We need a mobile robot that sands filled walls in new flats. The finishing crews hate the job and breathe the dust. It should sand from floor to ceiling in rooms up to 3 m high, using the 225 mm hook-and-loop discs the crews already buy. It presses with up to 80 N and follows walls that wave 10 mm either way. A narrow strip along edges can stay handwork. It must shift along a wall without turning round first. Later the same machine will spray paint, so give it a pump, 30 litres of paint on board and a standard ISO 9409-1-50-4-M6 tool flange. The spray head is a separate job.

Sites are rough: door openings 850 mm wide, ramps of 1 in 12, 10 mm bumps under a wheel, dust everywhere. Aim for 500 kg without paint, because of the builders' hoists. It has to run 4 hours on a charge at 1.9 kW average, and stay on 48 V, since our service people aren't trained for more. Keep at least 20 litres of dust before anyone has to empty it. Other trades walk past while it works, so it must notice them on all sides and stop, have a stop button on either side, and show clearly when the disc is running.

We'll build about 150 a year. It's a mid-priced professional machine: cost matters, but a robot that stands still on site costs us more. We're a sheet-metal and machine shop. We have no press tools and won't buy any at this volume. We'll pay for a few small moulds if the parts repeat, and anything cast comes from a jobbing foundry.

## Design

**1. What the wall asks**

The disc must reach every height up to 3 m, push with 80 N and follow 10 mm waves. With a friction coefficient of 0.5 and a mean radius of 75 mm, it needs 80 × 0.5 × 0.075 = 3.0 N m. The head weighs about 8 kg, and I allow 3 kg for hose and dust, so the wrist carries 11 kg.

**2. A short arm on a lift**

- A fixed arm with its shoulder at 1.5 m needs about 1.4 m to reach the foot of the wall in front of its own base. Its moment grows at least with its length: 338 × 1.4 / 1.18 = 401 N m at the shoulder.
- A mast that carries only the head is simpler, but must drive for every strip and can't enter recesses.
- I choose a six-axis arm with links of 600 and 580 mm on a lift of 750 mm. The shoulder axis travels from 1,200 to 1,950 mm above the floor.

Under a ceiling the arm turns parallel to the wall and the wrist lies level, so nothing stands above the head. The tower stands at the rear, and a low deck in front leaves the arm room.

**3. Four steered wheels**

Two driven wheels with castors would have to turn the robot before each sideways shift. Mecanum rollers would run in plaster dust. So each 200 mm polyurethane wheel is driven and steers ±135°.

- Drive: with paint the robot weighs about 613 kg. A 1 in 12 ramp plus 2% rolling drag asks (500 + 120) N × 0.1 m / 4 = 15.5 N m a wheel. Each hub drive gives 30.
- Steering: scrubbing on the spot asks about 0.8 × 1,500 N × 15 mm = 18 N m. A 12 N m gear motor through 20:80 teeth gives 48, rated at 40.
- Bumps: the front axle rocks ±2° on a 16 mm pin. A 10 mm bump squeezes one rubber spring by 7 mm in all, to 1,750 N. That shifts 875 N between the wheels, and the lighter one keeps about 500 N if the weight is evenly spread.

**4. A stiff column, held twice**

- The column is a 200 × 100 × 10 steel box. With the arm stretched forward it sees about 650 N m. Over 1.3 m it bends 650,000 × 1,300² / (2 × 210,000 × 7.5 million) = 0.35 mm. One milled face carries both size 25 rails and the screw's supports, so they line up.
- Carriage and arm weigh about 90 kg, or 880 N. The 25 × 10 ball screw and its 750 W servo are rated at 2,400 N.
- A ball screw runs back under load: 880 N × 10 mm / 2π = 1.4 N m. The motor has a brake, and a second one of 3.2 N m sits on the screw itself in case the belt breaks.

**5. Joints in three sizes**

Each joint has a frameless motor, a hollow 100:1 strain wave reducer and a brake. All three wrist joints are alike. The needs of J2 and J3 are estimates for the arm stretched level, that of J4 for sanding with the arm swung 47° aside; all three are still to be tested. If the arm sands straight ahead with its forearm level, and 40 N drag pulls down, J3 needs about 148 + 40 × 0.96 + 80 × 0.144 = 198 N m and J4 needs 46 + 80 × 0.144 = 58: both are over their ratings.

| Joint | Needs, N m | Reducer rated, N m |
|---|---|---|
| J2 | 338 | 345 |
| J3 | 148 | 178 |
| J4 | 39 | 52 |
| J1, 80 N at 1.32 m and 40 N drag at 0.56 m | 128 | 178 |
| J5 lying level, 8 kg head at 0.25 m, 3 kg of hose and dust and 40 N drag at 0.38 m | 46 | 52 |

At 70% gearing J2's motor gives 5.2 × 100 × 0.7 = 364 N m, 8% over an estimated need. Whether it keeps that up warm, under its sleeve, is to be tested; if not, it must grow. J2's brake holds 8 × 100 = 800 N m.

**6. Air, not the arm, sets the pressure**

An arm this long can't hold 80 N on a wavy wall by position alone. A guided air cylinder of bore 25 gives 491 mm² × 0.6 N/mm² = 295 N at 6 bar, is rated at 220 N and floats from -13 to +12 mm. Four rubber mounts and a foam pad let the disc lie flat. The 600 W motor drives the disc through a 2:1 belt: 1.6 × 2 = 3.2 N m at 1,800 rpm before losses, which leaves belt and seal 0.2 N m to lose. If they take more, the disc needs a stronger motor.

**7. Power, dust and paint**

- Two 48 V 86 Ah packs hold 8.26 kWh.
- A cyclone drops the dust into a 27 litre stainless bin behind the lower rear door.
- The stainless hopper holds 36 litres up to its baffle.
- The control units stand in a shut aluminium box with a filter fan.

**8. People nearby**

Two laser scanners of 270° stand in opposite corners, with rubber safety edges round the body between them. Stop buttons sit on the left side and on the tower's right wall. A lit ring glows round the head while the disc runs. A stop vents the cylinder and brakes the drives, then cuts them 0.5 s later.

**9. Cables and hoses**

The arm's supply and CAN bus follow the lift in a chain, then run from board to board through 12 mm bores in the joints. Each wheel's lead passes down its steering bearing. The suction hose and one conduit hang outside the arm, where they can be changed. The price is that J1 and the wrist must stay within 90° of the working pose.

**Making, at 150 a year**

- Cabinet: 1.5 mm DC01, laser cut, bent, welded and powder coated. Panels meet at 1 mm seams.
- Chassis: an 8 mm and a 6 mm S235 plate, welded to 40 × 60 × 3 box beams between them.
- Arm housings and elbow: A356, sand cast, then milled, with 3 mm blends at the necks.
- Motor cases, flanges and tubes: turned aluminium, which keeps a joint's bores coaxial.
- Joint caps: moulded ABS, seven a robot from four moulds, tapered for release. The shroud has a mould too, the hardest one to pay back. It and two of the caps come only once a robot, and it isn't small, so I still have to ask whether you'll pay for these moulds.
- Steering gears: C45, turned and hobbed.
- Light ring and cable guides: sintered nylon, without tools.
- Bought: reducers, motors, bearings, rails, screw, wheel drives, batteries, pump, blower and safety parts.

**Assembly and service**

1. Weld the chassis; fit axles, scanners and skirts.
2. Bolt on the lift and add its motor and belt, then batteries, pump, extraction and control box.
3. Lower the tower onto two pins and bolt it from below with four M8. Close the well, roof and deck, then screw on the arm's bracket.
4. Build six joint modules on the bench, then the arm from its foot outward.
5. Fit the head, then sleeve and hoses.

The well's floor comes off alone for the lift's belt and motor. The bin drops onto its rails when two knobs are undone. One battery leaves through the left door, the other with the left front box off.

**Check against the brief**

- Wall to 3 m: met at the top. The head's 285 mm ring touches the ceiling with the wrist at 2,857 mm, 907 above the shoulder; the arm has 1,180. The hose's loop under the ceiling is to be tested. Near the floor the arm must clear the deck and the wrist is at the hose's limit: to be tested.
- Edges: the disc stops 30 mm short of a corner or the ceiling, (285 - 225) / 2. At the floor it stops about 80 mm short unless the head is turned, since the sensor plates reach 192 mm below its axis. Those strips are handwork.
- 80 N and 10 mm waves: met on force and stroke, with 220 N rated and at least 12 mm. The disc's torque has almost no reserve at 80 N, and J3 and J4 bear the load only in the poses that the controller allows: to be tested.
- 225 mm discs: the hook-faced pad fits their size; its eight holes on 130 mm must be compared with the crews' discs. ISO flange: met, four M6 on 50 mm.
- Sideways travel: met, it takes 90° of the wheels' 135°.
- 850 mm doors: met, 764 mm over the safety edges with the arm pointing forward.
- Ramps: met on torque; tipping on them has to be worked out. Bumps: met, 17 mm across the track, and climbing takes about 1,500 N × 44 mm = 66 N m of the wheel's 90 peak.
- 500 kg: missed. My estimate is 563 kg, of which batteries are 66 and the column about 50. So 63 kg must come out of column, chassis and cabinet before release, which makes tipping easier; whether they then stay stiff enough is to be worked out.
- 4 hours: to be tested. New packs give 8,256 / 1,900 = 4.3 h if they can be emptied fully; if their managers hold back over 8%, larger packs are needed; below 92% of their capacity they fall short in any case and must be changed. All drives run on 48 V.
- Dust in the air and the works: brush ring, filter cartridge and door seals are fitted. The cartridge's class must be set and the escaping dust measured.
- Dust 27 litres, paint 36 litres and a 200 bar pump: met. The hopper's mouth is open, so it must be drained and flushed before sanding.
- Stop buttons and all-round sensing: fitted; stopping distance and the ring's visibility are to be tested.
- Cost and standstill: not costed. Before release the parts must be priced and the reducers' life worked out.

Three weak spots remain. Sanding straight ahead would take J3 and J4 over their ratings, so the controller allows only poses that hold them within 178 and 52 N m, with the arm swung aside and the forearm sloping. Whether those cover the whole wall, within the reach to the side that tipping allows, has to be worked out; it may take more stops. J2 has only 2% in hand at full stretch with the disc off the wall, so the controller keeps the elbow bent while the robot sands, and a heavier head means a shorter reach. And the rocking front axle gives less support sideways, so tipping with the arm out to the side must be tested. The controller lets the robot drive only with the lift down and the arm drawn in at the front. It also limits the reach to the side; that limit has to come from the tipping test at the reduced weight, and may also mean more stops. The model below still has the heavier column, chassis and cabinet. Its joints hold none of the controller's limits on poses and reach, and its show of motion still sands with the arm straight ahead, which the controller doesn't allow.

design.py (build123d, millimetres) builds the pieces and their assembly, and ends with product, the parts list, where each made piece names the folder of its shop programs. Its other words: bodies: what moves as one, the first standing still; joins: how the copies of a body hold; joints: a tree, each at 0 in the pose drawn; stops: copies that meet at the end of a range; couples: gears, screws, belts and cables; rolls: how it runs on the floor; cables: drawn only; order: each copy with the way it comes from, and how far; show: about six seconds of the product at work; along: threaded on before the wire is fixed; bends: pressed aside as the other moves; yearly: how many are made in a year; spec: the ratings, loads, sizes and flows of such a product; drives: what moves each axis; tools: tool points with their payload. Part 1 of 7:

FILE: design.py
"""Wall grinding mobile robot: steered base, lift, six-axis arm and a lit sanding head."""
import functools
import math
from types import SimpleNamespace as Sizes

from build123d import *


# ---------------------------------------------------------------- body (front is -x, left is -y)
END, SIDE, CORNER = 480, 370, 50  # half length, half width, corner radius
SKIN, SEAM, BEND = 1.5, 1, 2  # cabinet sheet, gap between panels, inner bend radius
EDGE_BREAK = 0.3  # on the cut edges that a hand meets
SKIRT_Z, SKIRT_T, ARCH_HALF, ARCH_TOP = 50, 2, 215, 153
SKIRT_SCREW, EARTH_Z = (30, 175), 70
EARTH_T, EARTH_TRAIL, EARTH_STUD, EARTH_LUG = 3, (85, 140), (440, 40), (18, 0.8)  # where the strap lies on the floor, from the skirt
SKIRT_LUGS = [(30, 353), (30, -353), (463, 280), (463, -280), (463, 0)]
TRIM_X, TRIM_Y = 410, 300  # inner edges of the chassis covers
CHASSIS_Z, CHASSIS_TOP, FLOOR_Z, FLOOR = 304, 312, 372, 378
BEAM_W, BEAM_WALL, SIDE_BEAM_Y, END_BEAM_X, CROSS_BEAM_X, SPINE_Y = 40, 3, 275, 385, 72, 55
SPINE_X = (END_BEAM_X + CROSS_BEAM_X) / 2
BUMPER_W, BUMPER_H, CARRIER_T, EDGE_LEAD, COVE_R = 12, 16, 3, (262, 367), 15
DECK, LEDGE, ROOF = 878, 1249, 1700
TOWER_X, LEDGE_X, BOX_SEAM_X, WELL_Y, WELL_Z = -51, 89, -186, 116, 590
NOTCH_X, NOTCH_Y = -240, 200  # pocket for the cable chain
AERIAL_X, AERIAL_Y, AERIAL_Z = 78, -240, 1541
SCANNER, SCANNER_PITCH = (432, -322), 36
SCANNER_X, SCANNER_Y, SCANNER_Z = 292, 190, (364, 499)
LIGHT_X, LIGHT_Y, LIGHT_Z = 372, 271, (464, 484)
SONAR_X, SONAR_Z, SONAR_W, SONAR_H = (-370, 235), 403, 54, 34
SWITCH_TRAY = Sizes(at=(205, -SIDE, 1256), w=295, h=101, deep=32)
SOCKET_TRAY = Sizes(at=(-342, -SIDE, 803), w=98, h=80, deep=35)
LAMP_TRAY = Sizes(at=(218, 0, 160), w=81, h=117, deep=70)
ISOLATOR_X, STOP_X, START_X = -95, 11, 94  # from the middle of the recess
PANEL_HOLE, SOCKET_D, SOCKET_PITCH = 22.3, 44, 50
DOOR_GAP, DOOR_FLANGE, PIVOT_IN, PIVOT_PLAY, LATCH_IN = 2, 18, 10, 0.3, 47
LATCH_W, LATCH_H = 30, 110
LATCH_AXIS, LATCH_STUDS, LATCH_PLAY = -35, (5, 40), 0.1  # from the latch's middle
REBATE, SEAL_W, SEAL_BITE, HINGE_LUG_L = 11, 8, 0.4, 70  # the lips are bent 2 further than they sit
HINGE_LUG_T, HINGE_PIN = 8, 6  # hinges behind the doors
LEFT_DOOR = Sizes(w=403, h=408, at=Pos(-148, -SIDE, 433))
RIGHT_DOOR = Sizes(w=434, h=331, at=Pos(45, SIDE, 514) * Rot(0, 0, 180))
BIN_DOOR = Sizes(w=340, h=795, at=Plane((END, 221, 1204), (0, -1, 0), (0, 0, -1)).location)
TOP_DOOR = Sizes(w=330, h=387, at=Plane((END, 41, 1659), (0, -1, 0), (0, 0, -1)).location)
DOORS, DOOR_NAMES = [LEFT_DOOR, RIGHT_DOOR, BIN_DOOR, TOP_DOOR], ["Left", "Right", "Bin", "Top"]
SPEAKER, SPEAKER_PITCH, WALL_STOP, HANDLE, HANDLE_L = (387, 1646), 62, (383, 1569), (305, 1496), 124  # on the tower's right wall
HANDLE_D, HANDLE_H, HANDLE_R = 8, 26, 12
GLANDS, PAINT_VALVE, AIR_KNOB, AIR_COUPLING = [(200, 1660), (135, 1660)], (128, 1587), (146, 1511), (113, 1288)
VALVE_L, ELBOW_PORT, HOPPER_RETURN = 126, (37, 0, 9), (170, 1215)
DOUBLER, DOUBLER_T, VALVE_FLATS, SPEAKER_DEEP = (160, 92), 4, 20, 42
CHAIN_ANCHOR, CHAIN_Y = (5, 1575), 155
HOSE_PORT, SUCTION = (40, 270), (158, 72)  # the suction hose passes the right lid and the shelf here
PUCKS, DECK_LAMPS, LEVER_TURN = [(120, -290), (400, 0)], [(-120, -330), (-120, 330)], 35
LAMP_D, LAMP_Z, LAMP_TILT = 60, 42, 40  # the red lines fall 1.05 m from the sides and 1.2 m behind
TUBE, TUBE_WALL, ANGLE_T, POST_L, LONG_RAIL, SHORT_RAIL, FOOT_T, FOOT_REACH = 30, 3, 5, 812, 354, 230, 10, 40  # cabinet frame
LONG_RAIL_Z = 872
DECK_POST_X, DECK_POST_L, DECK_SCREW_Z = -285, 480, (680, 830)
LUG_T, LUG_HOLES, FRONT_LUG_Y, COVER_LUG_Y = 6, (25, 90), (-148, -70, 70, 148), 208
RAIL_SCREW = 80  # from the middle of a short rail

# ---------------------------------------------------------------- running gear
WHEELBASE, TRACK, WHEEL_D, WHEEL_W, WHEEL_PCD = 600, 500, 200, 60, 50
AXLE_Z, AXLE_TOP, AXLE_W, AXLE_L = 255, 270, 170, 640
SLEW = Sizes(bore=55, od=120, wide=15, split=85, roller=6, inner_pcd=65, outer_pcd=105, n=8, turn=22.5, seat=3)
MODULE, RING_TEETH, PINION_TEETH, BACKLASH, GEAR_Z = 2, 80, 20, 0.1, (222, 236)
STEER_Y = MODULE * (RING_TEETH + PINION_TEETH) / 2
STEER_SHAFT, STEER_PILOT, STEER_PCD, PINION_Z, PINION_W = 14, 40, 64, (223, 250), 15
FORK_T, FORK_W, FORK_Y, FORK_R, DRIVE_PCD, DRIVE_D = 10, 124, 60, 15, 100, 80
FORK_PIN, FORK_PIN_HOLE, FORK_PINS = (6, 20), 6.1, [(-50, 0), (50, 0)]
WHEEL_LEAD, LEAD_Y, LEAD_Z, LEAD_R = 7, (-9, 80), 217, 24  # the lead comes down the bearing's bore, and goes down outside the fork's leg
GUIDE_W, GUIDE_Y, GUIDE_Z, GUIDE_EAR, GUIDE_SCREWS = 12, (-14, 87), (163, 192), 4, [(-13, 172), (13, 172)]
FUSE_BOX, FUSE_BOX_SCREWS, FUSE_PORT_Z, FUSE_PORTS, FUSE_PLUG_L = (90, 130, 50), (60, 150), 36, (12, 36), 22
PIVOT_Z, PIVOT_D, BUSH_D, PIVOT_HALF, LUG_X, LUG_W, PIVOT_SCREW = 286, 16, 18, 40, 41.1, 30, (25, 27)
SPACERS, BUFFER_X, ROCK = (55, 85), 64, 2
SPRING_D, SPRING_H = 40, 36  # two rubber springs, squeezed by 2, hold the body level on the front axle and damp it
STOP_R, STOP_PIN, STEER_RANGE, STEER_SPARE = 68, (8, 28), 135, 3  # pins stop the steering a little past its range
STOP_SEAT = STOP_PIN[0] - 0.02  # a stock undersize dowel reamer: the press fit alone holds these upright pins

# ---------------------------------------------------------------- lift
ARM_X, PLATE_TOP, LIFT_RANGE = -385, 1765, (-730, 20)
BRACKET_TIP, BRACKET_HALF, BRACKET_DEEP, BRACKET_LEG, BRACKET_Z = -430, 80, 70, -142, 1345
PLATE_T, CHEEK_T, SEAT_D = 12, 10, 200
PAD_X, PAD_Y, PAD_TOP, COLUMN_Z, COLUMN_TOP = (-25, 170), 124, 398, 413, 1692
COLUMN_X, COLUMN_HALF, COLUMN_WALL = (20, 120), 100, 10
RAIL_X, RAIL_SEAT_Z = 22, (580, COLUMN_TOP)  # one milled face carries the rails and the screw's supports
COLUMN_BOLTS = [(0, -108), (0, 108), (146, -108), (146, -36), (146, 36), (146, 108)]
COLUMN_DRAINS = [(y, z) for y in (-50, 50) for z in (425, 520)]  # the washing bath runs out here, and the column is held by them for milling
RAIL_Y, RAIL_Z, RAIL_PITCH, RAIL_HOLES, RAIL_H, BLOCK_H, BLOCK_PITCH, BLOCK_Z = 72, (620, 1690), 60, 18, 22, 40, 35, (1400, 1620)  # size 25
BAR_X, BAR_W, BAR_Z, BRACKET_SCREW_Y, BRACKET_SCREW_Z = (-43, -18), 50, (1358, 1662), 58, (1368, 1510, 1620)
KEEL_X, KEEL_W, KEEL_Z, KEEL_POINT, KEEL_SEAT_X, KEEL_BORE = (-68, BAR_X[0]), 20, (BRACKET_Z, 1650), 20, -53, 14
SLOT_W, SLOT_Z, LIP_W, LIP_T, RIB_W = 28, (610, 1675), 30, 1.5, 12
SCREW_X, SCREW_Z, SCREW_D, LEAD, JOURNAL, DRIVE_END = -15, (633, 1498), 25, 10, 20, 15
NUT_Z, NUT_D, NUT_PCD, NUT_BLOCK_H, NUT_BLOCK_SCREWS = 1390, 40, 51, 55, [(-31, 1400), (-31, 1435)]
FIXED_L, FLOATING_L, SUPPORT_Y, SUPPORT_BORE = 48, 20, 33, 30.2
BUFFER_BORE, BUFFER_D, BUFFER_H = 32, NUT_D, 15  # the lift's buffer passes between the heads of the nut's screws
CIRCLIP = Sizes(z=SCREW_Z[1] + 12, t=1.2, groove=19, back=2.6, lug=4, gap=3.6, hole=2)  # DIN 471
MOTOR_PLATE_Z, LIFT_CENTRES, LIFT_PULLEY_Z, LIFT_MOTOR_PITCH = (540, 548), 124, 552, 64
LIMIT_Z, LIMIT_X = (648, 1662), (44, 60)  # the switches answer 7 before the buffers
STANDOFFS, STANDOFF_L = [(-20, 1660), (20, 1660), (-58, 599), (58, 599)], 70
WELL_POSTS, WELL_POST_L, SHAFT_WAY = [(x, y) for x in (-185, -75) for y in (-50, 50)], 40, 22
LIFT_BRAKE = Sizes(z=1570, d=58, long=35, hub=24, pcd=48, t=5, w=64, low=1524, screws=[(-22, 1540), (22, 1540)], pilot=28, recess=3)
CHAIN_END, ANCHOR_PITCH = (-215, 1722), 60
SPARE_HOLES = [(x, z) for x in (-150, -115) for z in (1708, 1738)]
BELT_PITCH, BELT_W, BELT_T, SMALL_TEETH, LARGE_TEETH = 5, 15, 2, 20, 40  # HTD 5M

# ---------------------------------------------------------------- equipment in the cabinet
# Two packs of 20.6 litres: the rear one slides out through the left door, the front one with the left box off
BATTERIES, BATTERY_SIZE, BATTERY_Z, BATTERY_LIP, BATTERY_FOOT = [(68, -243), (-282, -243)], (345, 182, 340), 444, 15, 246
BATTERY_SCREWS = [(x, -(BATTERY_SIZE[1] + BATTERY_LIP) / 2) for x in (-100, 0, 100)]
POLE_Y, POLE_Z, POLE_H, LOAD_POLES, CHARGE_POLES, FUSE_H, BOOT_H = -70, 306, 16, (100, 140), (10, 50), 28, 12
PUMP, PUMP_SCREWS, COMPRESSOR, COMPRESSOR_SCREWS = (-95, 275), (280, 100), (-378, -55), (160, 90)
RECEIVER, RECEIVER_SCREWS, RECEIVER_D, RECEIVER_H, RECEIVER_BOSS, RECEIVER_TAPS, RECEIVER_PORTS = (-388, 58), (110, 70), 100, 156, 60, (60, 110), (-22, 0, 22)  # 1 litre
PUMP_INLET, UNION_M, UNION_L, PAINT_BORE = (166, 57), 26, 44, 19
BIN, BIN_D, BIN_H, RIM_T, SHELF_Z, SHELF_T = (310, 22), 260, 522, 6, 950, 6  # 27 litres; let down on its rails, it slides out through the bin door
GASKET_D, GASKET_T, BIN_STOP_T, BIN_EARS = (BIN_D - 24, BIN_D), 9, 6, (292, 2, -42)  # the stops let the foam be squeezed by a third
BIN_Z = SHELF_Z - BIN_STOP_T - RIM_T - BIN_H
BIN_STUD, BIN_LUG_X, BIN_LUG_Y = 30, -122, 62  # the studs take hold of the bin on its rails; two lugs stop it under them
EXHAUST, EXHAUST_Z = (326, -162), 60  # the blower's air leaves through the floor
BLOWER, BLOWER_PCD, CYCLONE_PCD, SHELF_SCREWS = (215, -205), 140, 120, [(y, z) for y in (-65, 22) for z in (880, 920)]
HOPPER_X, HOPPER_Y, HOPPER_KNEE, HOPPER_FLOOR, HOPPER_OUTLET = (130, 440), (125, 333), 560, 510, 30  # 36 litres stand at the baffle, 63 under the rim; hard braking raises them by 56
OUTLET_L, OUTLET_BORE, COCK_DROP, COCK_HALF = 40, 20, 35, 38
BAFFLE_Z, SIEVE, SIEVE_RIM = 1186, (256, 146), 14
WAIST_Y, WAIST_Z = 157, (1120, 1040)  # the hopper steps back from the bin's way
PANEL_Y, PANEL_Z, PANEL_T, PANEL_SCREWS = (-333, 78), (1348, 1680), 5, [(y, z) for y in (-60, 60) for z in (1368, 1514)]
UNIT_H, UNIT_PITCH, EAR_T, LOW_ROW, HIGH_ROW = 100, 112, 4, 1445, 1584
COMPUTER, ARM_CONTROLLER = Sizes(y=-263, z=HIGH_ROW, w=130, deep=55), Sizes(y=-145, z=HIGH_ROW, w=100, deep=60)
DISTRIBUTOR, LIFT_DRIVE = Sizes(y=-37, z=HIGH_ROW, w=110, deep=45), Sizes(y=46, z=HIGH_ROW, w=50, deep=75)
SECOND_CONTACTOR, CONTACTOR, CONVERTER = Sizes(y=-299, z=LOW_ROW, w=60, deep=70), Sizes(y=-236, z=LOW_ROW, w=60, deep=70), Sizes(y=-178, z=LOW_ROW, w=50, deep=50)
SAFETY, IO_MODULE, DUMP_VALVE = Sizes(y=-105, z=LOW_ROW, w=90, deep=75), Sizes(y=-7, z=LOW_ROW, w=100, deep=45), Sizes(y=60, z=LOW_ROW, w=28, deep=50)
UNITS = [COMPUTER, ARM_CONTROLLER, DISTRIBUTOR, CONTACTOR, SECOND_CONTACTOR, CONVERTER, SAFETY, IO_MODULE, LIFT_DRIVE, DUMP_VALVE]
# The plate is the back of a shut control box. Its fan blows 25 m3/h of filtered air in, which carry 100 W off at 12 K
BOX_T, BOX_DEEP, BOX_LID_T, BOX_POSTS = 2, 150, 3, [(y, z) for y in (-262, 7) for z in (1368, 1653)]
TAPE_W, TAPE_T, TAPE_SQUEEZE = 10, 6, 2
VENTS, VENT_W, VENT_D, VENT_PITCH, FAN_DEEP, FILTER_DEEP = [(-200, 1430), (-70, 1590)], 110, 80, 90, 45, 20
ENTRY, ENTRY_X, ENTRIES_Y = (112, 36), 240, (-262, -127.5, 7)
ENTRY_ROWS = [Sizes(d=5, x=-10, ys=(-48, -36, -24, -12, 12, 24, 36, 48)), Sizes(d=10, x=8, ys=(-42, -15, 15, 42))]
SIDE_WAYS, SIDE_WAY_D = [(200, 1657), (144, 1657), (245, 1657)], 24

# ---------------------------------------------------------------- arm
UPPER_ARM, FOREARM = 600, 580
SWING, LEAN, ELBOW_BEND = -47, 6, 66
FOOT_D, FOOT_BARREL, FOOT_H, FOOT_FLANGE, FOOT_PCD, FOOT_PIN, FOOT_PLUG, FOOT_PLUG_Z = 190, 130, 58, 12, 170, 85, 20, 26
FOOT_SLOT = 10  # one pin places the foot in a round hole, the other clocks it in a slot
# Links plug into each other: a spigot in a socket, clocked by a pin in a notch, with countersunk screws all round
BIG = Sizes(d=110, deep=18, n=8, m=5, long=16, tube=112, wall=6)
SMALL = Sizes(d=80, deep=14, n=6, m=4, long=10, tube=82, wall=5)
LINK_PIN = Sizes(d=4, long=8, z=4, notch=4.1, deep=6.5)
FIT, BOND, PRESS, TIGHT, LEAD_IN, FRONT_RING, REAR_RING, NECK_R = 0.05, 0.03, 0.01, 0.04, 0.5, 12, 8, 3
# Joint sizes: z = 0 is the reducer's seat, +z the output, +x the neck
J40 = Sizes(size=40, barrel=188, wall=5, rear_lip=11, rear=160, cap=30, neck_z=78, neck_d=126, neck_x=107, socket=BIG, spigot=BIG, lip=6, case=146, web=8, shoulder=8, recess=100,
            od=175, flange=14, pcd=158, m=6, body=140, depth=40, out_z=30, out_d=118, out_pcd=88, out_n=12, out_m=6, tail=48, bore=46, shaft=55, in_d=64, in_pcd=55, in_m=4,
            stator=115, stack=30, winding=6, air_gap=86, rotor=74, hollow=63, bearing=(70, 90, 10), brake=124, brake_l=22, brake_pcd=106, track=54, core=3.6, notch=14)
J32 = Sizes(size=32, barrel=158, wall=5, rear_lip=11, rear=150, cap=22, neck_z=78, neck_d=126, neck_x=92, socket=BIG, spigot=BIG, lip=6, case=121, web=7, shoulder=4, recess=92,
            od=147, flange=11, pcd=132, m=5, body=115, depth=32.5, out_z=25, out_d=97, out_pcd=72, out_n=12, out_m=5, tail=39.5, bore=36, shaft=44, in_d=54, in_pcd=45, in_m=4,
            stator=100, stack=25, winding=6, air_gap=75, rotor=62, hollow=53, bearing=(60, 78, 10), brake=110, brake_l=22, brake_pcd=96, track=54, core=3.6, notch=14)
J20 = Sizes(size=20, barrel=108, wall=4, rear_lip=8, rear=114, cap=24, neck_z=56, neck_d=90, neck_x=64, socket=SMALL, spigot=SMALL, lip=4, case=78, web=7, shoulder=5, recess=68,
            od=95, flange=8, pcd=84, m=3, body=74, depth=25.5, out_z=19, out_d=62, out_pcd=46, out_n=8, out_m=4, tail=31.5, bore=21, shaft=26, in_d=34, in_pcd=27.5, in_m=3,
            stator=70, stack=14, winding=4.5, air_gap=52, rotor=42, hollow=34, bearing=(40, 52, 7), brake=76, brake_l=15, brake_pcd=62, track=35, core=2, notch=10)
ELBOW = Sizes(barrel=130, wall=4, rear_lip=11, rear=114, cap=26, neck_z=63, neck_d=J20.neck_d, neck_x=80, socket=SMALL, lip=0)
RATIO, FLANGE_SCREWS, SEAL_GAP, SEAL_T, CASE_PLAY = 100, 12, 2, 2.5, 0.1
CAP_WALL, CAP_SEAT, SOCKET_FLOOR = 2.5, 3, 3
CABLE_TUBE, CABLE_BORE, TUBE_SPIGOT, TUBE_BEARING, OUTPUT_RING, RING_W, READING_GAP = 16, 12, 15, (15, 21, 4), (14, 22), 3.5, 0.5
SHAFT_WEB, FLAT_DEEP, COUNTER_PLATE, BRAKE_DISC_T, BRAKE_GAP, BRAKE_BACK, NOTCH_IN, NOTCH_R = 5, 0.8, 2, 3, 0.2, 7, 6, 3.5
READER_T, BOARD_GAP, BOARD_D, BOARD_BORE, BOARD_T, BOARD_PCD, BOARD_FLAT = 2, 8, 80, 12, 1.6, 68, 33
BUS_PLUGS, BUS_PITCH, BUS_PEGS, CAN_PLUGS = [(24, -8), (24, 12.3)], 5.7, (3.2, 16), [(-8, 26.5), (20, 22.4)]  # in and out, on the driver board
POLE_PITCH, MOTOR_PLUG, BRAKE_PLUG, ENCODER_PLUG, THERMISTOR_PLUG = 7.2, (0, -21), (0, 33), (-18, 28), (-31, -17)
SINK_T, SINK_W, SINK_Y, SINK_GAP, SINK_FORK, SINK_TURN, PAD_T = 3, 52, (8, 43), 4, (20, 54), 13, 5
for J in (J40, J32, J20):
    J.stack_z = J.tail + 7  # depths behind the seat
    J.coil_z = J.stack_z + J.stack + J.winding
    J.notch_z, J.wall_z, J.bearing_z = J.coil_z - 1.5, J.coil_z + 3, J.coil_z + 5
    J.brake_z = J.bearing_z + J.bearing[2] + 0.5
    J.reader_z = J.brake_z + J.brake_l
    J.flat_z, J.end_z = J.brake_z + 1, J.reader_z - BRAKE_BACK - 0.5
    J.board_z = J.reader_z + READER_T + BOARD_GAP
    J.mouth = J.out_z + J.shoulder
    J.flats = J.bearing[0] - 2 * FLAT_DEEP
TOOL_H, TOOL_D, TOOL_PCD, TOOL_PILOT, TOOL_PIN = 28, 63, 50, 31.5, 6  # ISO 9409-1-50-4-M6
CLOTH, CUFF, UPPER_CUFF, LAP, UPPER_STRAPS, FORE_STRAP, STRAP_W = 1, 15, 28, 12, (215, 415), 290, 10
CONDUIT_D, EYE_OFF, EYE_PITCH, EYE_TURN = 28, 35, 36, 40  # hose and conduit, of bore 23, run through two eyes on each strap
TIE_D, TIE_TAIL = 3, 45
STAY_EYE, STAY_SCREWS, STAY_T, STAY_W, HOSE_HOLE = (-143, 222), [(-256, 45), (-219, 45)], 4, 36, 44

# ---------------------------------------------------------------- sanding head: z = 0 is the tool flange, +x is up
HEAD_L, RING_D, DISC_D, FLOAT = 270, 285, 225, (-13, 12)
HEAD_PLATE_T, HEAD_PLATE_X, HEAD_HALF = 10, (-55, 55), 68
CYLINDER_TOP, SLIDE_Z, CYLINDER_SCREWS, SLIDE_SCREWS, PISTON_Z = 90, (103, 115), (64, 96), (28, 28), (57, 67)
AIR_PORTS, AIR_PORT_X = [(-22, 30), (-22, 62)], 85
MOUNT_D, MOUNT_H, MOUNT_STUD, FOAM_T = 20, 15, 10, 10  # on four rubber mounts the sander tilts to the wall, a degree for 2 N m
CASE_Z, CASE_FLOOR, CASE_R, CASE_WALL, LID_T, HEAD_CENTRES = (130, 176), 9, 48, 10, 4, 98.7
LID_TRAVEL, WINDOW_D = (-3, 1), 40  # the lid slides, with the spindle, to tension the belt
DISC_MOTOR_PCD, HEAD_PULLEY_Z, SPINDLE_D, SPINDLE_END, BEARING_6002 = 54, 143, 15, 14, (15, 32, 9)
KEY_L, KEY_Z, DRIVE_PIN = 16, HEAD_PULLEY_Z + 12, (13, 0)
HUB_D, HUB_L, HUB_PILOT, HUB_PCD, NOSE_D, NOSE_L, SHAFT_SEAL = 66, 38, 42, 54, 40, 8, (19, 32, 7)
HUB_Z = CASE_Z[1] + LID_T
SHROUD_Z, RIM_Z, PAD_Z, SHROUD_WALL, PORT, HOSE_D = HUB_Z + HUB_L, 254, 242, 3, (95, 0), 38
SHROUD_R = SHROUD_WALL / 2  # in the moulding's inside corners
PORT_L, LED_LEAD, LIGHT_RING_Z = 30, (-108, -63), (RIM_Z - 21, RIM_Z - SHROUD_WALL)
CUFF_D, CUFF_Z, BLEED_Z = 46, (140, 210), 162
GUARD_T, GUARD_SCREW_X, GUARD_TOP, WING_X, WING_Z = 2, (-30, 30), 112, -192, 68
# Camera and distance sensors stand outside the light ring's rim, and look past it at the wall
CAMERA_X, CAMERA_Z, CAMERA_TILT, CAMERA_PITCH = -170, 90, 20, 18
SENSOR_X, SENSOR_Z, SENSOR_W, BEAM_X, SENSOR_SCREWS = (-160, -110), (72, 108), 24, -150, [(-120, 80), (-120, 100)]
JUNCTION_X, JUNCTION_Z, JUNCTION_W, JUNCTION_PORTS, SIDE_SCREWS, HOSE_CLAMP = (-105, -45), (6, 56), 38, (20, 42), [(-75, 16), (-75, 46)], (-75, 98, 31)

SCREWS = {  # name: standard, thread, length
    "Slew outer screw": ("ISO4762", 5, 20), "Slew inner screw": ("ISO4762", 5, 40), "Drive screw": ("ISO4762", 6, 20), "Wheel screw": ("ISO4762", 6, 20),
    "Steering screw": ("ISO4762", 5, 25), "Pinion screw": ("ISO4762", 5, 12), "Pivot screw": ("ISO4762", 8, 30), "Pin screw": ("ISO4762", 8, 16),
    "Axle screw": ("ISO4762", 8, 60), "Skirt screw": ("ISO7380", 6, 16), "Hanger screw": ("ISO7380", 6, 10), "Scanner screw": ("ISO4762", 4, 16),
    "Column bolt": ("ISO4762", 12, 30), "Rail screw": ("ISO4762", 6, 20), "Support screw": ("ISO4762", 8, 45), "Nut screw": ("ISO4762", 6, 25), "Block screw": ("ISO4762", 6, 25),
    "Nut block screw": ("ISO4762", 8, 65), "Lift motor screw": ("ISO4762", 6, 20), "Limit screw": ("ISO4762", 4, 20), "Bracket screw": ("ISO4762", 8, 25),
    "Brake bolt": ("ISO4762", 4, 40), "Guide screw": ("ISO7380", 4, 12), "Sink screw": ("ISO4762", 3, 8),
    "Set screw": ("ISO4026", 4, 6), "Equipment screw": ("ISO4762", 6, 12), "Unit screw": ("ISO4762", 4, 8), "Frame bolt": ("ISO4762", 8, 16),
    "Cover screw": ("ISO7380", 5, 8), "Handle screw": ("ISO4762", 4, 8), "Panel screw": ("ISO7380", 4, 12), "Foot screw": ("ISO4762", 8, 25),
    "Flange screw 40": ("ISO4762", 6, 35), "Flange screw 32": ("ISO4762", 5, 25), "Flange screw 20": ("ISO4762", 3, 20),
    "Output screw 40": ("ISO4762", 6, 16), "Output screw 32": ("ISO4762", 5, 12), "Output screw 20": ("ISO4762", 4, 12),
    "Shaft screw 40": ("ISO4762", 4, 10), "Shaft screw 32": ("ISO4762", 4, 10), "Shaft screw 20": ("ISO4762", 3, 8),
    "Brake screw": ("ISO4762", 3, 12), "Board screw": ("ISO4762", 3, 5), "Cap screw": ("ISO4762", 3, 10),
    "Large link screw": ("ISO10642", BIG.m, BIG.long), "Small link screw": ("ISO10642", SMALL.m, SMALL.long),
    "Tool screw": ("ISO4762", 6, 12), "Cylinder screw": ("ISO4762", 5, 16), "Case screw": ("ISO4762", 6, 10), "Head screw": ("ISO4762", 4, 12),
    "Guard screw": ("ISO7380", 4, 8), "Shroud screw": ("ISO7380", 4, 12), "Pad screw": ("ISO4762", 8, 20),
}
CLEAR = {3: 3.4, 4: 4.5, 5: 5.5, 6: 6.6, 8: 9, 10: 11, 12: 13.5}
CAP_HEAD = {3: (5.5, 2.5), 4: (7, 3), 5: (8.5, 4), 6: (10, 5), 8: (13, 6), 12: (18, 10)}  # head, key
BUTTON_HEAD = {4: (7.6, 2.2, 2.5), 5: (9.5, 2.75, 3), 6: (10.5, 3.3, 4)}  # head, height, key
PITCH = {3: 0.5, 4: 0.7, 5: 0.8, 6: 1, 8: 1.25, 10: 1.5, 12: 1.75, 16: 1.5, 18: 1.5, 20: 1.5, 22: 1.5, 26: 1.5, 32: 1.5}

CUT = Mode.SUBTRACT
ORIGIN = [(0, 0)]
X, Y, Z = Vector(1, 0, 0), Vector(0, 1, 0), Vector(0, 0, 1)
HALF_TURN, QUARTER = Rot(0, 0, 180), Rot(0, 0, 90)
BOTH_ENDS = [Location(), HALF_TURN]


# ================================================================ features
def across(axis, at):
    """The sketch plane square to an axis; it takes the other two coordinates in their usual order."""
    return {"x": Plane.YZ.offset(at), "y": Plane.XZ.offset(-at), "z": Plane.XY.offset(at)}[axis]


def pull(sketch, axis, span, mode):
    extrude(sketch.sketch, span[1] - span[0], dir={"x": X, "y": Y, "z": Z}[axis], mode=mode)


def prism(corners, axis, span, mode=Mode.ADD):
    """An outline, extruded. A corner's third number is its radius."""
    with BuildSketch(across(axis, span[0])) as outline:
        Polygon(*[c[:2] for c in corners], align=None)
        for c in corners:
            if len(c) > 2 and c[2]:
                fillet(outline.vertices().sort_by_distance((*c[:2], 0))[0], c[2])
    pull(outline, axis, span, mode)


def box(u, v, r=0):
    return [(u[0], v[0], r), (u[1], v[0], r), (u[1], v[1], r), (u[0], v[1], r)]


def block(x, y, z, r=0, mode=Mode.ADD):
    prism(box(x, y, r), "z", z, mode)


def rod(d, axis, span, at=ORIGIN, mode=Mode.ADD):
    with BuildSketch(across(axis, span[0])) as circles:
        with Locations(*at):
            Circle(d / 2)
    pull(circles, axis, span, mode)


def bore(d, axis, span, at=ORIGIN):
    rod(d, axis, span, at, CUT)


def slot(length, width, axis, span, at=ORIGIN, angle=0, mode=Mode.ADD):
    with BuildSketch(across(axis, span[0])) as slots:
        with Locations(*at):
            SlotOverall(length, width, rotation=angle)
    pull(slots, axis, span, mode)


def spun(profile, mode=Mode.ADD):
    """A profile of (diameter, z), revolved about z. A corner's third number is its chamfer, or its radius if negative."""
    with BuildSketch(Plane.XZ) as half:
        Polygon(*[(c[0] / 2, c[1]) for c in profile], align=None)
        for c in profile:
            if len(c) > 2:
                corner = half.vertices().sort_by_distance((c[0] / 2, c[1], 0))[0]
                chamfer(corner, c[2]) if c[2] > 0 else fillet(corner, -c[2])
    revolve(half.sketch, Axis.Z, mode=mode)


def fold(path, t, axis, span, mode=Mode.ADD):
    """Bent sheet: path is one skin, with the radius of each bend, and the metal lies on its left."""
    points = [Vector(*c[:2]) for c in path]
    lefts = [Z.cross(b - a).normalized() for a, b in zip(points, points[1:])]
    other = []
    for c, p, a, b in zip(path, points, lefts[:1] + lefts, lefts + lefts[-1:]):
        q = p + (a + b) * (t / (1 + a.dot(b)))
        other.append((q.X, q.Y, c[2] - math.copysign(t, a.cross(b).Z) if len(c) > 2 else 0))
    prism([*path, *other[::-1]], axis, span, mode)


def break_edges(sheet, t):
    """Breaks the outline and the windows of a sheet on both skins. Round holes lie under screw heads and fittings."""
    cut = sheet.faces().filter_by(lambda face: 2 * face.area < t * sum(edge.length for edge in face.edges()))
    rims = (sheet.faces() - cut).edges()
    chamfer([edge for edge in cut.edges() if edge in rims and not edge.is_closed], EDGE_BREAK)


def about(size, middle=0):
    return (middle - size / 2, middle + size / 2)


def circle(pcd, n, start=0, at=(0, 0)):
    turns = [math.radians(start + 360 * k / n) for k in range(n)]
    return [(at[0] + pcd / 2 * math.cos(a), at[1] + pcd / 2 * math.sin(a)) for a in turns]


def grid(u, v, at=(0, 0)):
    return [(a, b) for a in about(u, at[0]) for b in about(v, at[1])]


def facing(point, way):
    return Plane(point, z_dir=way).location


def seats(points, axis, level, sign=1):
    """Places of screws whose heads bear at a level, and look along the axis (sign 1) or against it."""
    return [facing(across(axis, level).from_local_coords(p), {"x": X, "y": Y, "z": Z}[axis] * sign) for p in points]


def within(frames, places):
    return [frame * place for frame in frames for place in places]


def radial(plug, d):
    """Places of a socket's screws, on a skin of diameter d; z = 0 is the socket's mouth."""
    return [Rot(0, 0, (k + 0.5) * 360 / plug.n) * facing((d / 2, 0, plug.deep / 2), X) for k in range(plug.n)]


def socket(mouth, plug, d):
    """Bores a socket into the piece, with its notch and its countersunk screw holes."""
    with Locations(mouth):
        Cylinder(plug.d / 2, plug.deep, align=(Align.CENTER, Align.CENTER, Align.MIN), mode=CUT)
        Box(d / 2 + 1, LINK_PIN.notch, LINK_PIN.deep, align=(Align.MIN, Align.CENTER, Align.MIN), mode=CUT)
    with Locations(*within([mouth], radial(plug, d + 2))):
        CounterSinkHole(CLEAR[plug.m] / 2, 1.12 * plug.m + 1, (d - plug.d) / 2 + 2, 90)


def lead_in(mouth, d):
    with Locations(mouth):
        Cone(d / 2 + LEAD_IN, d / 2 - LEAD_IN, 2 * LEAD_IN, align=(Align.CENTER, Align.CENTER, Align.MIN), mode=CUT)


def pin_seat(plug):
    """Where the clocking pin leaves a spigot."""
    return facing((plug.d / 2, 0, LINK_PIN.z), X)


def spigot_holes(mouth, plug, deep):
    with Locations(*within([mouth], radial(plug, plug.d))):
        Hole(plug.m / 2, deep)
    with Locations(mouth * pin_seat(plug)):
        Hole(LINK_PIN.d / 2, deep)


def teeth(count, span):
    """Involute teeth of 20 degrees; the first is centred on +x."""
    pitch = MODULE * count / 2
    base, tip, root = pitch * math.cos(math.radians(20)), pitch + MODULE, pitch - 1.25 * MODULE
    involute = lambda r: math.tan(math.acos(min(base / r, 1))) - math.acos(min(base / r, 1))
    half = lambda r: math.degrees((math.pi * MODULE / 2 - BACKLASH) / (2 * pitch) + involute(pitch) - involute(r))
    spot = lambda r, angle: Vector(r, 0).rotate(Axis.Z, angle)
    low = max(base, root)
    radii = (low, (low + tip) / 2, tip)
    with BuildSketch(Plane.XY.offset(span[0])) as wheel:
        with BuildLine():
            for k in range(count):
                middle, following = 360 * k / count, 360 * (k + 1) / count
                for side in (-1, 1):
                    ThreePointArc(*[spot(r, middle + side * half(r)) for r in radii])
                    if low > root:
                        Line(spot(root, middle + side * half(low)), spot(low, middle + side * half(low)))
                ThreePointArc(spot(tip, middle - half(tip)), spot(tip, middle), spot(tip, middle + half(tip)))
                Line(spot(root, middle + half(low)), spot(root, following - half(low)))
        make_face()
    pull(wheel, "z", span, Mode.ADD)


# ================================================================ standard parts
@functools.cache
def make_screw(name):
    standard, d, length = SCREWS[name]
    with BuildPart() as screw:
        rod(d, "z", (-length, 0))
        if standard == "ISO4762":
            (head, key), top = CAP_HEAD[d], d
            rod(head, "z", (0, top))
        elif standard == "ISO10642":
            key, top = CAP_HEAD[d][1] - 0.5, 0
            spun([(0, 0), (2.24 * d, 0), (d, -0.62 * d), (0, -0.62 * d)])
        elif standard == "ISO4026":
            key, top = d / 2, 0
        else:
            head, top, key = BUTTON_HEAD[d]
            spun([(0, 0), (head, 0), (head, 0.3 * top), (0.55 * head, top), (0, top)])
        with BuildSketch(Plane.XY.offset(top)):
            RegularPolygon(key / 2, 6, major_radius=False)
        extrude(amount=-0.4 * d, mode=CUT)
    return screw.part


def screws(name, places):
    return [place * make_screw(name) for place in places]


def make_ring(inner, outer, z):
    """Washers, seals, bearing rings, magnet rings and straps."""
    with BuildPart() as ring:
        rod(outer, "z", z)
        if inner:
            bore(inner, "z", z)
    return ring.part


def make_bearing_ring(bearing, outer):
    d, od, wide = bearing
    shoulder = round(d + 0.32 * (od - d), 1)
    return make_ring(shoulder + 0.6, od, (0, wide)) if outer else make_ring(d, shoulder, (0, wide))


def make_dowel(d, length):
    with BuildPart() as dowel:
        spun([(0, 0), (d, 0, d / 10), (d, length, d / 10), (0, length)])
    return dowel.part


def make_hexagon(flats, thread, high, tapped=None, stud=0):
    """Nuts, and standoffs with a stud below."""
    with BuildPart() as nut:
        with BuildSketch():
            RegularPolygon(flats / 2, 6, major_radius=False)
        extrude(amount=high)
        bore(thread, "z", (high - (tapped or high), high))
        if stud:
            rod(thread, "z", (-stud, 0))
    return nut.part


def make_lock_nut():
    with BuildPart() as nut:
        add(make_hexagon(7, 4, 3.2))
        spun([(4, 3.2), (6.6, 3.2), (5.6, 5), (4, 5)])
    return nut.part


def pulley_d(count):
    return count * BELT_PITCH / math.pi - 1.14


def make_pulley(count, shaft):
    with BuildPart() as pulley:
        rod(pulley_d(count), "z", (1, BELT_W + 3))
        bore(3, "z", (1, BELT_W + 3), circle(pulley_d(count) - 1, count))
        for z in (0, BELT_W + 3):
            rod(pulley_d(count) + 5.5, "z", (z, z + 1))
        rod(shaft + 12, "z", (BELT_W + 4, 28))
        bore(shaft, "z", (0, 28))
        block((0, shaft / 2 + 2.2), about(5), (0, 28), mode=CUT)  # keyway
        bore(4, "y", (0, shaft), [(0, 23.5)])  # set screw
    return pulley.part


def key(shaft, z):
    """The parallel key that comes in a shaft."""
    block((0, shaft / 2 + 2), about(5), z)


def make_belt(centres):
    """The large pulley is at the origin, the small one toward -x."""
    with BuildPart() as belt:
        for grow, mode in ((BELT_T, Mode.ADD), (0, CUT)):
            large, small = pulley_d(LARGE_TEETH) / 2 + grow, pulley_d(SMALL_TEETH) / 2 + grow
            sine = (large - small) / centres
            cosine = math.sqrt(1 - sine ** 2)
            a, b = (-large * sine, large * cosine), (-centres - small * sine, small * cosine)
            with BuildSketch(Plane.XY.offset(2)):
                with BuildLine():
                    ThreePointArc((a[0], -a[1]), (large, 0), a)
                    Line(a, b)
                    ThreePointArc(b, (-centres - small, 0), (b[0], -b[1]))
                    Line((b[0], -b[1]), (a[0], -a[1]))
                make_face()
            extrude(amount=BELT_W, dir=Z, mode=mode)
    return belt.part


def tube(w, h, wall, axis, span):
    prism(box(about(w), about(h), 2 * wall), axis, span)
    prism(box(about(w - 2 * wall), about(h - 2 * wall), wall), axis, span, CUT)


def angle_section(axis, span):
    prism([(0, 0), (TUBE, 0), (TUBE, ANGLE_T), (ANGLE_T, ANGLE_T), (ANGLE_T, TUBE), (0, TUBE)], axis, span)


# ================================================================ chassis
def turned_too(points):
    return [*points, *[(-x, -y) for x, y in points]]


WHEELS = [(x, y) for x in about(WHEELBASE) for y in about(TRACK)]
FRONT_AXLE, REAR_AXLE = about(WHEELBASE)
PIVOT_LUG_X = about(2 * LUG_X + LUG_W, FRONT_AXLE)
ROCKER_SPRINGS, ROCKER_BUFFERS = ([(x, y) for y in about(TRACK)] for x in about(2 * BUFFER_X, FRONT_AXLE))
AXLE_SPACERS = grid(2 * SPACERS[0], 2 * SPACERS[1], (REAR_AXLE, 0))
SCANNER_SCREWS = [(x, SCANNER[1]) for x in about(SCANNER_PITCH, SCANNER[0])]
FLOOR_WAY, WHEEL_WAYS, AXLE_WAY, WAY_D = (0, -146), [(x, y - math.copysign(12, y)) for x, y in WHEELS], 135, 30  # for the cables to the wheels
CHASSIS_WAYS = [*WHEEL_WAYS, *turned_too([(AXLE_WAY, 0)]), FLOOR_WAY]
INSIDE = SKIN + TUBE / 2
SPINES = grid(2 * SPINE_X, 2 * SPINE_Y)
POSTS = [Pos(325, INSIDE - SIDE), Pos(END - INSIDE, -165) * QUARTER, Pos(END - INSIDE, 245) * QUARTER, Pos(155, SIDE - INSIDE) * HALF_TURN]
POST_FEET = [POSTS[0] * QUARTER, *POSTS[1:]]  # the first lies along the wall, where a driver passes the rear axle
FRAME_BOLTS = [tuple((foot * Pos(0, FOOT_REACH)).position)[:2] for foot in POST_FEET]
TOWER_PINS, BOLT_WAY = [tuple(post.position)[:2] for post in POSTS[::2]], 15  # the tower stands on two pins, and is bolted from below


def make_chassis_plate():
    z = (CHASSIS_Z, CHASSIS_TOP)
    with BuildPart() as plate:
        block((-END, END), (-SIDE, SIDE), z, CORNER)
        for x, y in WHEELS:  # steering motors
            block(about(235, math.copysign(228, x)), about(84, y - math.copysign(STEER_Y, y)), z, 10, CUT)
        bore(WAY_D, "z", z, CHASSIS_WAYS)
        bore(6, "z", z, grid(*FUSE_BOX_SCREWS))
        bore(4, "z", z, turned_too([EARTH_STUD]))  # on spots that are masked from the paint
        bore(CLEAR[6], "z", z, turned_too(SKIRT_LUGS))
        bore(CLEAR[4], "z", z, turned_too(SCANNER_SCREWS))
        bore(8, "z", z, [(x, y) for x in PIVOT_LUG_X for y in about(2 * PIVOT_SCREW[1])] + AXLE_SPACERS + ROCKER_BUFFERS + ROCKER_SPRINGS)
        bore(BOLT_WAY, "z", z, FRAME_BOLTS)
    return plate.part


def make_chassis_cover(brushed=True):
    z, seam = (CHASSIS_TOP, CHASSIS_TOP + SKIN), SEAM / 2
    with BuildPart() as cover:
        prism([(seam, -SIDE), (END, -SIDE, CORNER), (END, SIDE, CORNER), (seam, SIDE), (seam, TRIM_Y), (TRIM_X, TRIM_Y, 10), (TRIM_X, -TRIM_Y), (seam, -TRIM_Y)], "z", z)
        bore(60, "z", z, [SCANNER])
        bore(CLEAR[6], "z", z, SKIRT_LUGS)
        bore(BOLT_WAY, "z", z, FRAME_BOLTS)
        if brushed:
            break_edges(cover, SKIN)
    return cover.part


def make_floor_plate():
    z = (FLOOR_Z, FLOOR)
    inner_x, inner_y = END - SKIN - 0.5, SIDE - SKIN - 0.5
    half = [(SCANNER_X - SEAM, -SIDE), (SCANNER_X - SEAM, -inner_y), (345, -inner_y), (345, -228, 10), (inner_x + 0.5, -228),
        (inner_x + 0.5, SEAM - SCANNER_Y), (END, SEAM - SCANNER_Y), (END, SIDE, CORNER)]
    with BuildPart() as plate:
        prism(half + [(-c[0], -c[1], *c[2:]) for c in half], "z", z)
        bore(WAY_D, "z", z, [FLOOR_WAY])
        bore(14, "z", z, turned_too(SKIRT_LUGS))  # way for the driver
        slot(60, 12, "z", z, SPINES, mode=CUT)  # plug welds to the inner beams
        slot(60, 12, "z", z, grid(2 * CROSS_BEAM_X, 340), 90, CUT)
        bore(HOSE_HOLE, "z", z, [EXHAUST])
        bore(CLEAR[8], "z", z, FRAME_BOLTS)
        bore(8, "z", z, TOWER_PINS)
        bore(6, "z", z, grid(*PUMP_SCREWS, PUMP) + grid(*COMPRESSOR_SCREWS, COMPRESSOR) + grid(*RECEIVER_SCREWS, RECEIVER))
    return plate.part


def make_beam(length, cable_way=False):
    with BuildPart() as beam:
        tube(BEAM_W, FLOOR_Z - CHASSIS_TOP, BEAM_WALL, "x", about(length))
        bore(24, "y", (-BEAM_W * cable_way, BEAM_W), [(0, 0)])  # vent
    return beam.part


def make_side_beam():
    return make_beam(2 * END_BEAM_X - BEAM_W)


def make_end_beam():
    return make_beam(2 * SIDE_BEAM_Y + BEAM_W)


def make_cross_beam():
    return make_beam(2 * SIDE_BEAM_Y - BEAM_W, cable_way=True)


def make_spine_beam():
    """It carries the chassis plate where an axle hangs."""
    return make_beam(END_BEAM_X - CROSS_BEAM_X - BEAM_W, cable_way=True)


def make_skirt(brushed=True):
    with BuildPart() as skirt:
        fold([(SEAM / 2, -SIDE), (END, -SIDE, CORNER), (END, SIDE, CORNER), (SEAM / 2, SIDE)], SKIRT_T, "z", (SKIRT_Z, CHASSIS_Z))
        rise = ARCH_TOP - SKIRT_Z
        radius = (ARCH_HALF ** 2 + rise ** 2) / (2 * rise)
        bore(2 * radius, "y", (-SIDE, SIDE), [(0, ARCH_TOP - radius)])
        bore(CLEAR[6], "y", (-SIDE, SIDE), [SKIRT_SCREW])
        bore(CLEAR[4], "x", (END - SKIRT_T, END), [(0, EARTH_Z)])
        if brushed:
            break_edges(skirt, SKIRT_T)
    return skirt.part


def make_earth_strap():
    """It leads off the charge that dust and paint build up. It is 100 longer than the way down, so its own spring lays it on the floor"""
    wall = END - SKIRT_T
    with BuildPart() as strap:
        fold([(wall - EARTH_TRAIL[1], 0), (wall - EARTH_TRAIL[0], 0, 60), (wall, SKIRT_Z + 2, 15), (wall, EARTH_Z + 10)], EARTH_T, "y", about(20))
        bore(CLEAR[4], "x", (wall - EARTH_T, wall), [(0, EARTH_Z)])
    return strap.part


def make_earth_lug():
    """Its barrel points along +x; its teeth are left off"""
    long, t = EARTH_LUG
    with BuildPart() as lug:
        rod(12, "z", (0, t))
        block((0, long), about(4), (0, t))
        rod(4.4, "x", (long - 8, long), [(0, 2.4)])
        bore(4.3, "z", (0, t))
    return lug.part


def make_fuse_box():
    """It hangs under the chassis, lid down. Each wheel drive and each steering drive has a fuse and a keyed plug of its own"""
    x, y, high = FUSE_BOX
    with BuildPart() as fuses:
        footed(FUSE_BOX_SCREWS)
        block(about(x), about(y), (0, high), 6)
        rod(16, "x", about(x + 2 * FUSE_PLUG_L), [(side * at, FUSE_PORT_Z) for at in FUSE_PORTS for side in (-1, 1)])
        rod(24, "y", (0, y / 2 + FUSE_PLUG_L), [(0, FUSE_PORT_Z)])
    return fuses.part


def make_skirt_lug():
    with BuildPart() as lug:
        block(about(30), about(30), (-LUG_T, 0))
        bore(6, "z", (-LUG_T, 0))
    return lug.part


def make_skirt_hanger():
    y = (SIDE - SKIRT_T - LUG_T, SIDE - SKIRT_T)
    with BuildPart() as hanger:
        half = [(42, ARCH_TOP + 8, 5), (42, SKIRT_SCREW[1] + 14, 10), (13, CHASSIS_Z - 20, 10), (13, CHASSIS_Z)]
        prism(half + [(-c[0], *c[1:]) for c in half[::-1]], "y", y)
        bore(6, "y", y, [(x, SKIRT_SCREW[1]) for x in about(2 * SKIRT_SCREW[0])])
    return hanger.part


def make_panel_lug():
    with BuildPart() as lug:
        prism([(-12, 0), (12, 0), (12, 102, 5), (-12, 102, 5)], "x", (0, LUG_T))
        bore(5, "x", (0, LUG_T), [(0, z) for z in LUG_HOLES])
    return lug.part


def make_deck_post():
    with BuildPart() as post:
        angle_section("z", (0, DECK_POST_L))
        bore(5, "y", (0, ANGLE_T), [(TUBE / 2, z - FLOOR) for z in DECK_SCREW_Z])
    return post.part


BAND = [(-END, SCANNER_Y - SEAM), (-END, -SIDE, CORNER), (SCANNER_X - SEAM, -SIDE)]


def make_edge_carrier():
    with BuildPart() as carrier:
        fold(BAND, CARRIER_T, "z", (FLOOR - BUMPER_H, FLOOR_Z))
        bore(4, "y", (-SIDE, CARRIER_T - SIDE), [EDGE_LEAD])
    return carrier.part


def make_bumper():
    half = BUMPER_H / 2
    with BuildPart() as edge:
        with BuildLine(Plane.XY.offset(FLOOR - half)) as path:
            FilletPolyline(*[c[:2] for c in BAND], radius=CORNER)
        with BuildSketch(Plane((*BAND[0], FLOOR - half), -X, Y)):
            SlotOverall(2 * BUMPER_W, BUMPER_H)
            split(bisect_by=Plane.YZ)
        sweep(path=path.line)
    return edge.part


def make_scanner():
    with BuildPart() as scanner:
        spun([(0, 0), (58, 0), (58, 12), (48, 14), (52, 52), (58, 54), (58, 95, 3), (0, 95)])
        bore(4, "z", (0, 10), [(x, 0) for x in about(SCANNER_PITCH)])
    return scanner.part


# ================================================================ axles and wheel modules
SLEW_Z = AXLE_Z + SLEW.seat - SLEW.wide
SLEW_SCREWS = circle(SLEW.inner_pcd, SLEW.n, SLEW.turn)
ROLLER_TRACK = [(SLEW.split + (k == 0) * SLEW.roller * math.sqrt(2), SLEW.wide / 2 + k * SLEW.roller / math.sqrt(2)) for k in (-1, 0, 1)]
FORK_Z = GEAR_Z[0] - FORK_T
STEER_MOTORS = [(0, y) for y in about(TRACK - 2 * STEER_Y)]
PIVOT_SCREWS = grid(2 * PIVOT_SCREW[0], 2 * PIVOT_SCREW[1])
STOP_ANGLE = STEER_RANGE + STEER_SPARE + math.degrees(STOP_PIN[0] / STOP_R)
GEAR_STOP, FIXED_STOPS = (0, -STOP_R), [circle(2 * STOP_R, 1, side * STOP_ANGLE - 90)[0] for side in (-1, 1)]
AXLE_STOPS = turned_too([(x, y - TRACK / 2) for x, y in FIXED_STOPS])

def make_axle_plate(milled=True, brushed=True):
    """The seats of bearings and motors are cut in one set-up, which holds the gears' centre distance."""
    z = (AXLE_Z, AXLE_TOP)
    with BuildPart() as plate:
        block(about(AXLE_W), about(AXLE_L), z, 40)
        if brushed:
            break_edges(plate, AXLE_TOP - AXLE_Z)
        for y in about(TRACK):
            bore(SLEW.split + 2, "z", z, [(0, y)])
            bore(5, "z", z, circle(SLEW.outer_pcd, SLEW.n, SLEW.turn, (0, y)))
            if milled:
                bore(SLEW.od + BOND, "z", (AXLE_Z, AXLE_Z + SLEW.seat), [(0, y)])
                lead_in(Pos(0, y, AXLE_Z), SLEW.od + BOND)
        for at in STEER_MOTORS:
            bore(STEER_PILOT + (BOND if milled else -2), "z", z, [at])
            if milled:
                lead_in(Pos(*at, AXLE_Z), STEER_PILOT + BOND)
            bore(CLEAR[5], "z", z, circle(STEER_PCD, 4, 45, at))
        bore(CLEAR[8], "z", z, PIVOT_SCREWS + grid(2 * SPACERS[0], 2 * SPACERS[1]))
        bore(STOP_SEAT, "z", z, AXLE_STOPS)
    return plate.part


def make_pivot_block():
    with BuildPart() as pivot:
        block(about(2 * PIVOT_HALF), about(2 * PIVOT_HALF), (AXLE_TOP - PIVOT_Z, 14))
        bore(BUSH_D, "x", about(2 * PIVOT_HALF))
        bore(8, "z", (AXLE_TOP - PIVOT_Z, 14), PIVOT_SCREWS)
    return pivot.part


def make_pivot_lug():
    holes = [(0, y) for y in about(2 * PIVOT_SCREW[1])]
    with BuildPart() as lug:
        block(about(LUG_W), about(2 * PIVOT_HALF), (-12, CHASSIS_Z - PIVOT_Z))
        bore(PIVOT_D, "x", about(LUG_W))
        bore(CLEAR[8], "z", (-12, CHASSIS_Z - PIVOT_Z), holes)
        bore(15, "z", (-12, -3), holes)
    return lug.part


def make_pivot_pin():
    half, d = LUG_X + LUG_W, PIVOT_D - FIT
    with BuildPart() as pin:
        spun([(0, -half - 5), (22, -half - 5, 0.5), (22, -half), (d, -half), (d, half, 1), (0, half)])
        bore(8, "z", (half - 22, half))
    return pin.part


def make_pivot_bush():
    with BuildPart() as bush:
        spun([(PIVOT_D, 1), (24, 1), (24, 0), (BUSH_D, 0), (BUSH_D, -16), (PIVOT_D, -16)])
    return bush.part


def make_axle_spacer():
    high = CHASSIS_Z - AXLE_TOP
    with BuildPart() as spacer:
        spun([(CLEAR[8], 0), (34, 0, 0.5), (34, high, 0.5), (CLEAR[8], high)])
    return spacer.part


def make_rocker_buffer(d=25, high=25):
    with BuildPart() as buffer:
        rod(d, "z", (-high, 0))
        rod(8, "z", (0, 8))
    return buffer.part


def make_slew_outer_ring():
    with BuildPart() as ring:
        spun([(SLEW.od, SLEW.wide, 0.75), (SLEW.od, 0, 0.75), *[(d + 0.5, z) for d, z in [(SLEW.split, 0), *ROLLER_TRACK, (SLEW.split, SLEW.wide)]]])
        bore(CLEAR[5], "z", (0, SLEW.wide), circle(SLEW.outer_pcd, SLEW.n, SLEW.turn))
        bore(9.5, "z", (SLEW.wide - 5.4, SLEW.wide), circle(SLEW.outer_pcd, SLEW.n, SLEW.turn))
    return ring.part


def make_slew_inner_ring():
    with BuildPart() as ring:
        land = SLEW.split - 0.5
        spun([(SLEW.bore, SLEW.wide, 0.75), (SLEW.bore, 0, 0.75), (land, 0), (land, ROLLER_TRACK[0][1]), *ROLLER_TRACK, (land, ROLLER_TRACK[2][1]), (land, SLEW.wide)])
        bore(5, "z", (0, SLEW.wide), SLEW_SCREWS)
    return ring.part


def make_ring_gear(cut_teeth=True):
    high, boss, pilot = GEAR_Z[1] - GEAR_Z[0], SLEW_Z - GEAR_Z[0], SLEW.bore - FIT
    with BuildPart() as gear:
        teeth(RING_TEETH, (0, high)) if cut_teeth else rod(MODULE * (RING_TEETH + 2), "z", (0, high))
        spun([(0, high), (80, high), (80, boss), (pilot, boss), (pilot, boss + 4, 0.5), (0, boss + 4)])
        spun([(0, 0), (38, 0), (32, 3), (32, boss + 3), (34, boss + 4), (0, boss + 4)], CUT)  # way for the wheel's lead
        bore(FORK_PIN[0], "z", (0, high), FORK_PINS)
        bore(CLEAR[5], "z", (0, boss), SLEW_SCREWS)
        bore(STOP_SEAT, "z", (0, high), [GEAR_STOP])
    return gear.part


def make_pinion(cut_teeth=True):
    high = PINION_Z[1] - PINION_Z[0]
    with BuildPart() as pinion:
        teeth(PINION_TEETH, (0, PINION_W)) if cut_teeth else rod(MODULE * (PINION_TEETH + 2), "z", (0, PINION_W))
        spun([(0, PINION_W), (28, PINION_W), (28, high, 0.5), (0, high)])
        bore(STEER_SHAFT, "z", (0, high))
        if cut_teeth:
            block((0, STEER_SHAFT / 2 + 2.3), about(5), (0, high), mode=CUT)
    return pinion.part


def make_fork():
    leg = (FORK_Y, FORK_Y + FORK_T)
    with BuildPart() as fork:
        fold([(leg[1], 36), (leg[1], GEAR_Z[0], FORK_R + FORK_T), (-46, GEAR_Z[0])], FORK_T, "x", about(FORK_W))
        fillet(fork.edges().filter_by(Axis.Y).group_by(Axis.Z)[0], 50)
        fillet(fork.edges().filter_by(Axis.Z).group_by(Axis.Y)[0], 30)
        bore(DRIVE_D + 0.4, "y", leg, [(0, WHEEL_D / 2)])
        bore(CLEAR[6], "y", leg, circle(DRIVE_PCD, 6, 0, (0, WHEEL_D / 2)))
        block(about(GUIDE_W), (GUIDE_Y[0], leg[1]), (GUIDE_Z[1], GEAR_Z[0]), mode=CUT)  # the cable guide lies in this slot
        bore(4, "y", leg, GUIDE_SCREWS)
        bore(FORK_PIN_HOLE, "z", (FORK_Z, GEAR_Z[0]), FORK_PINS)
        bore(CLEAR[5], "z", (FORK_Z, GEAR_Z[0]), SLEW_SCREWS)
    return fork.part
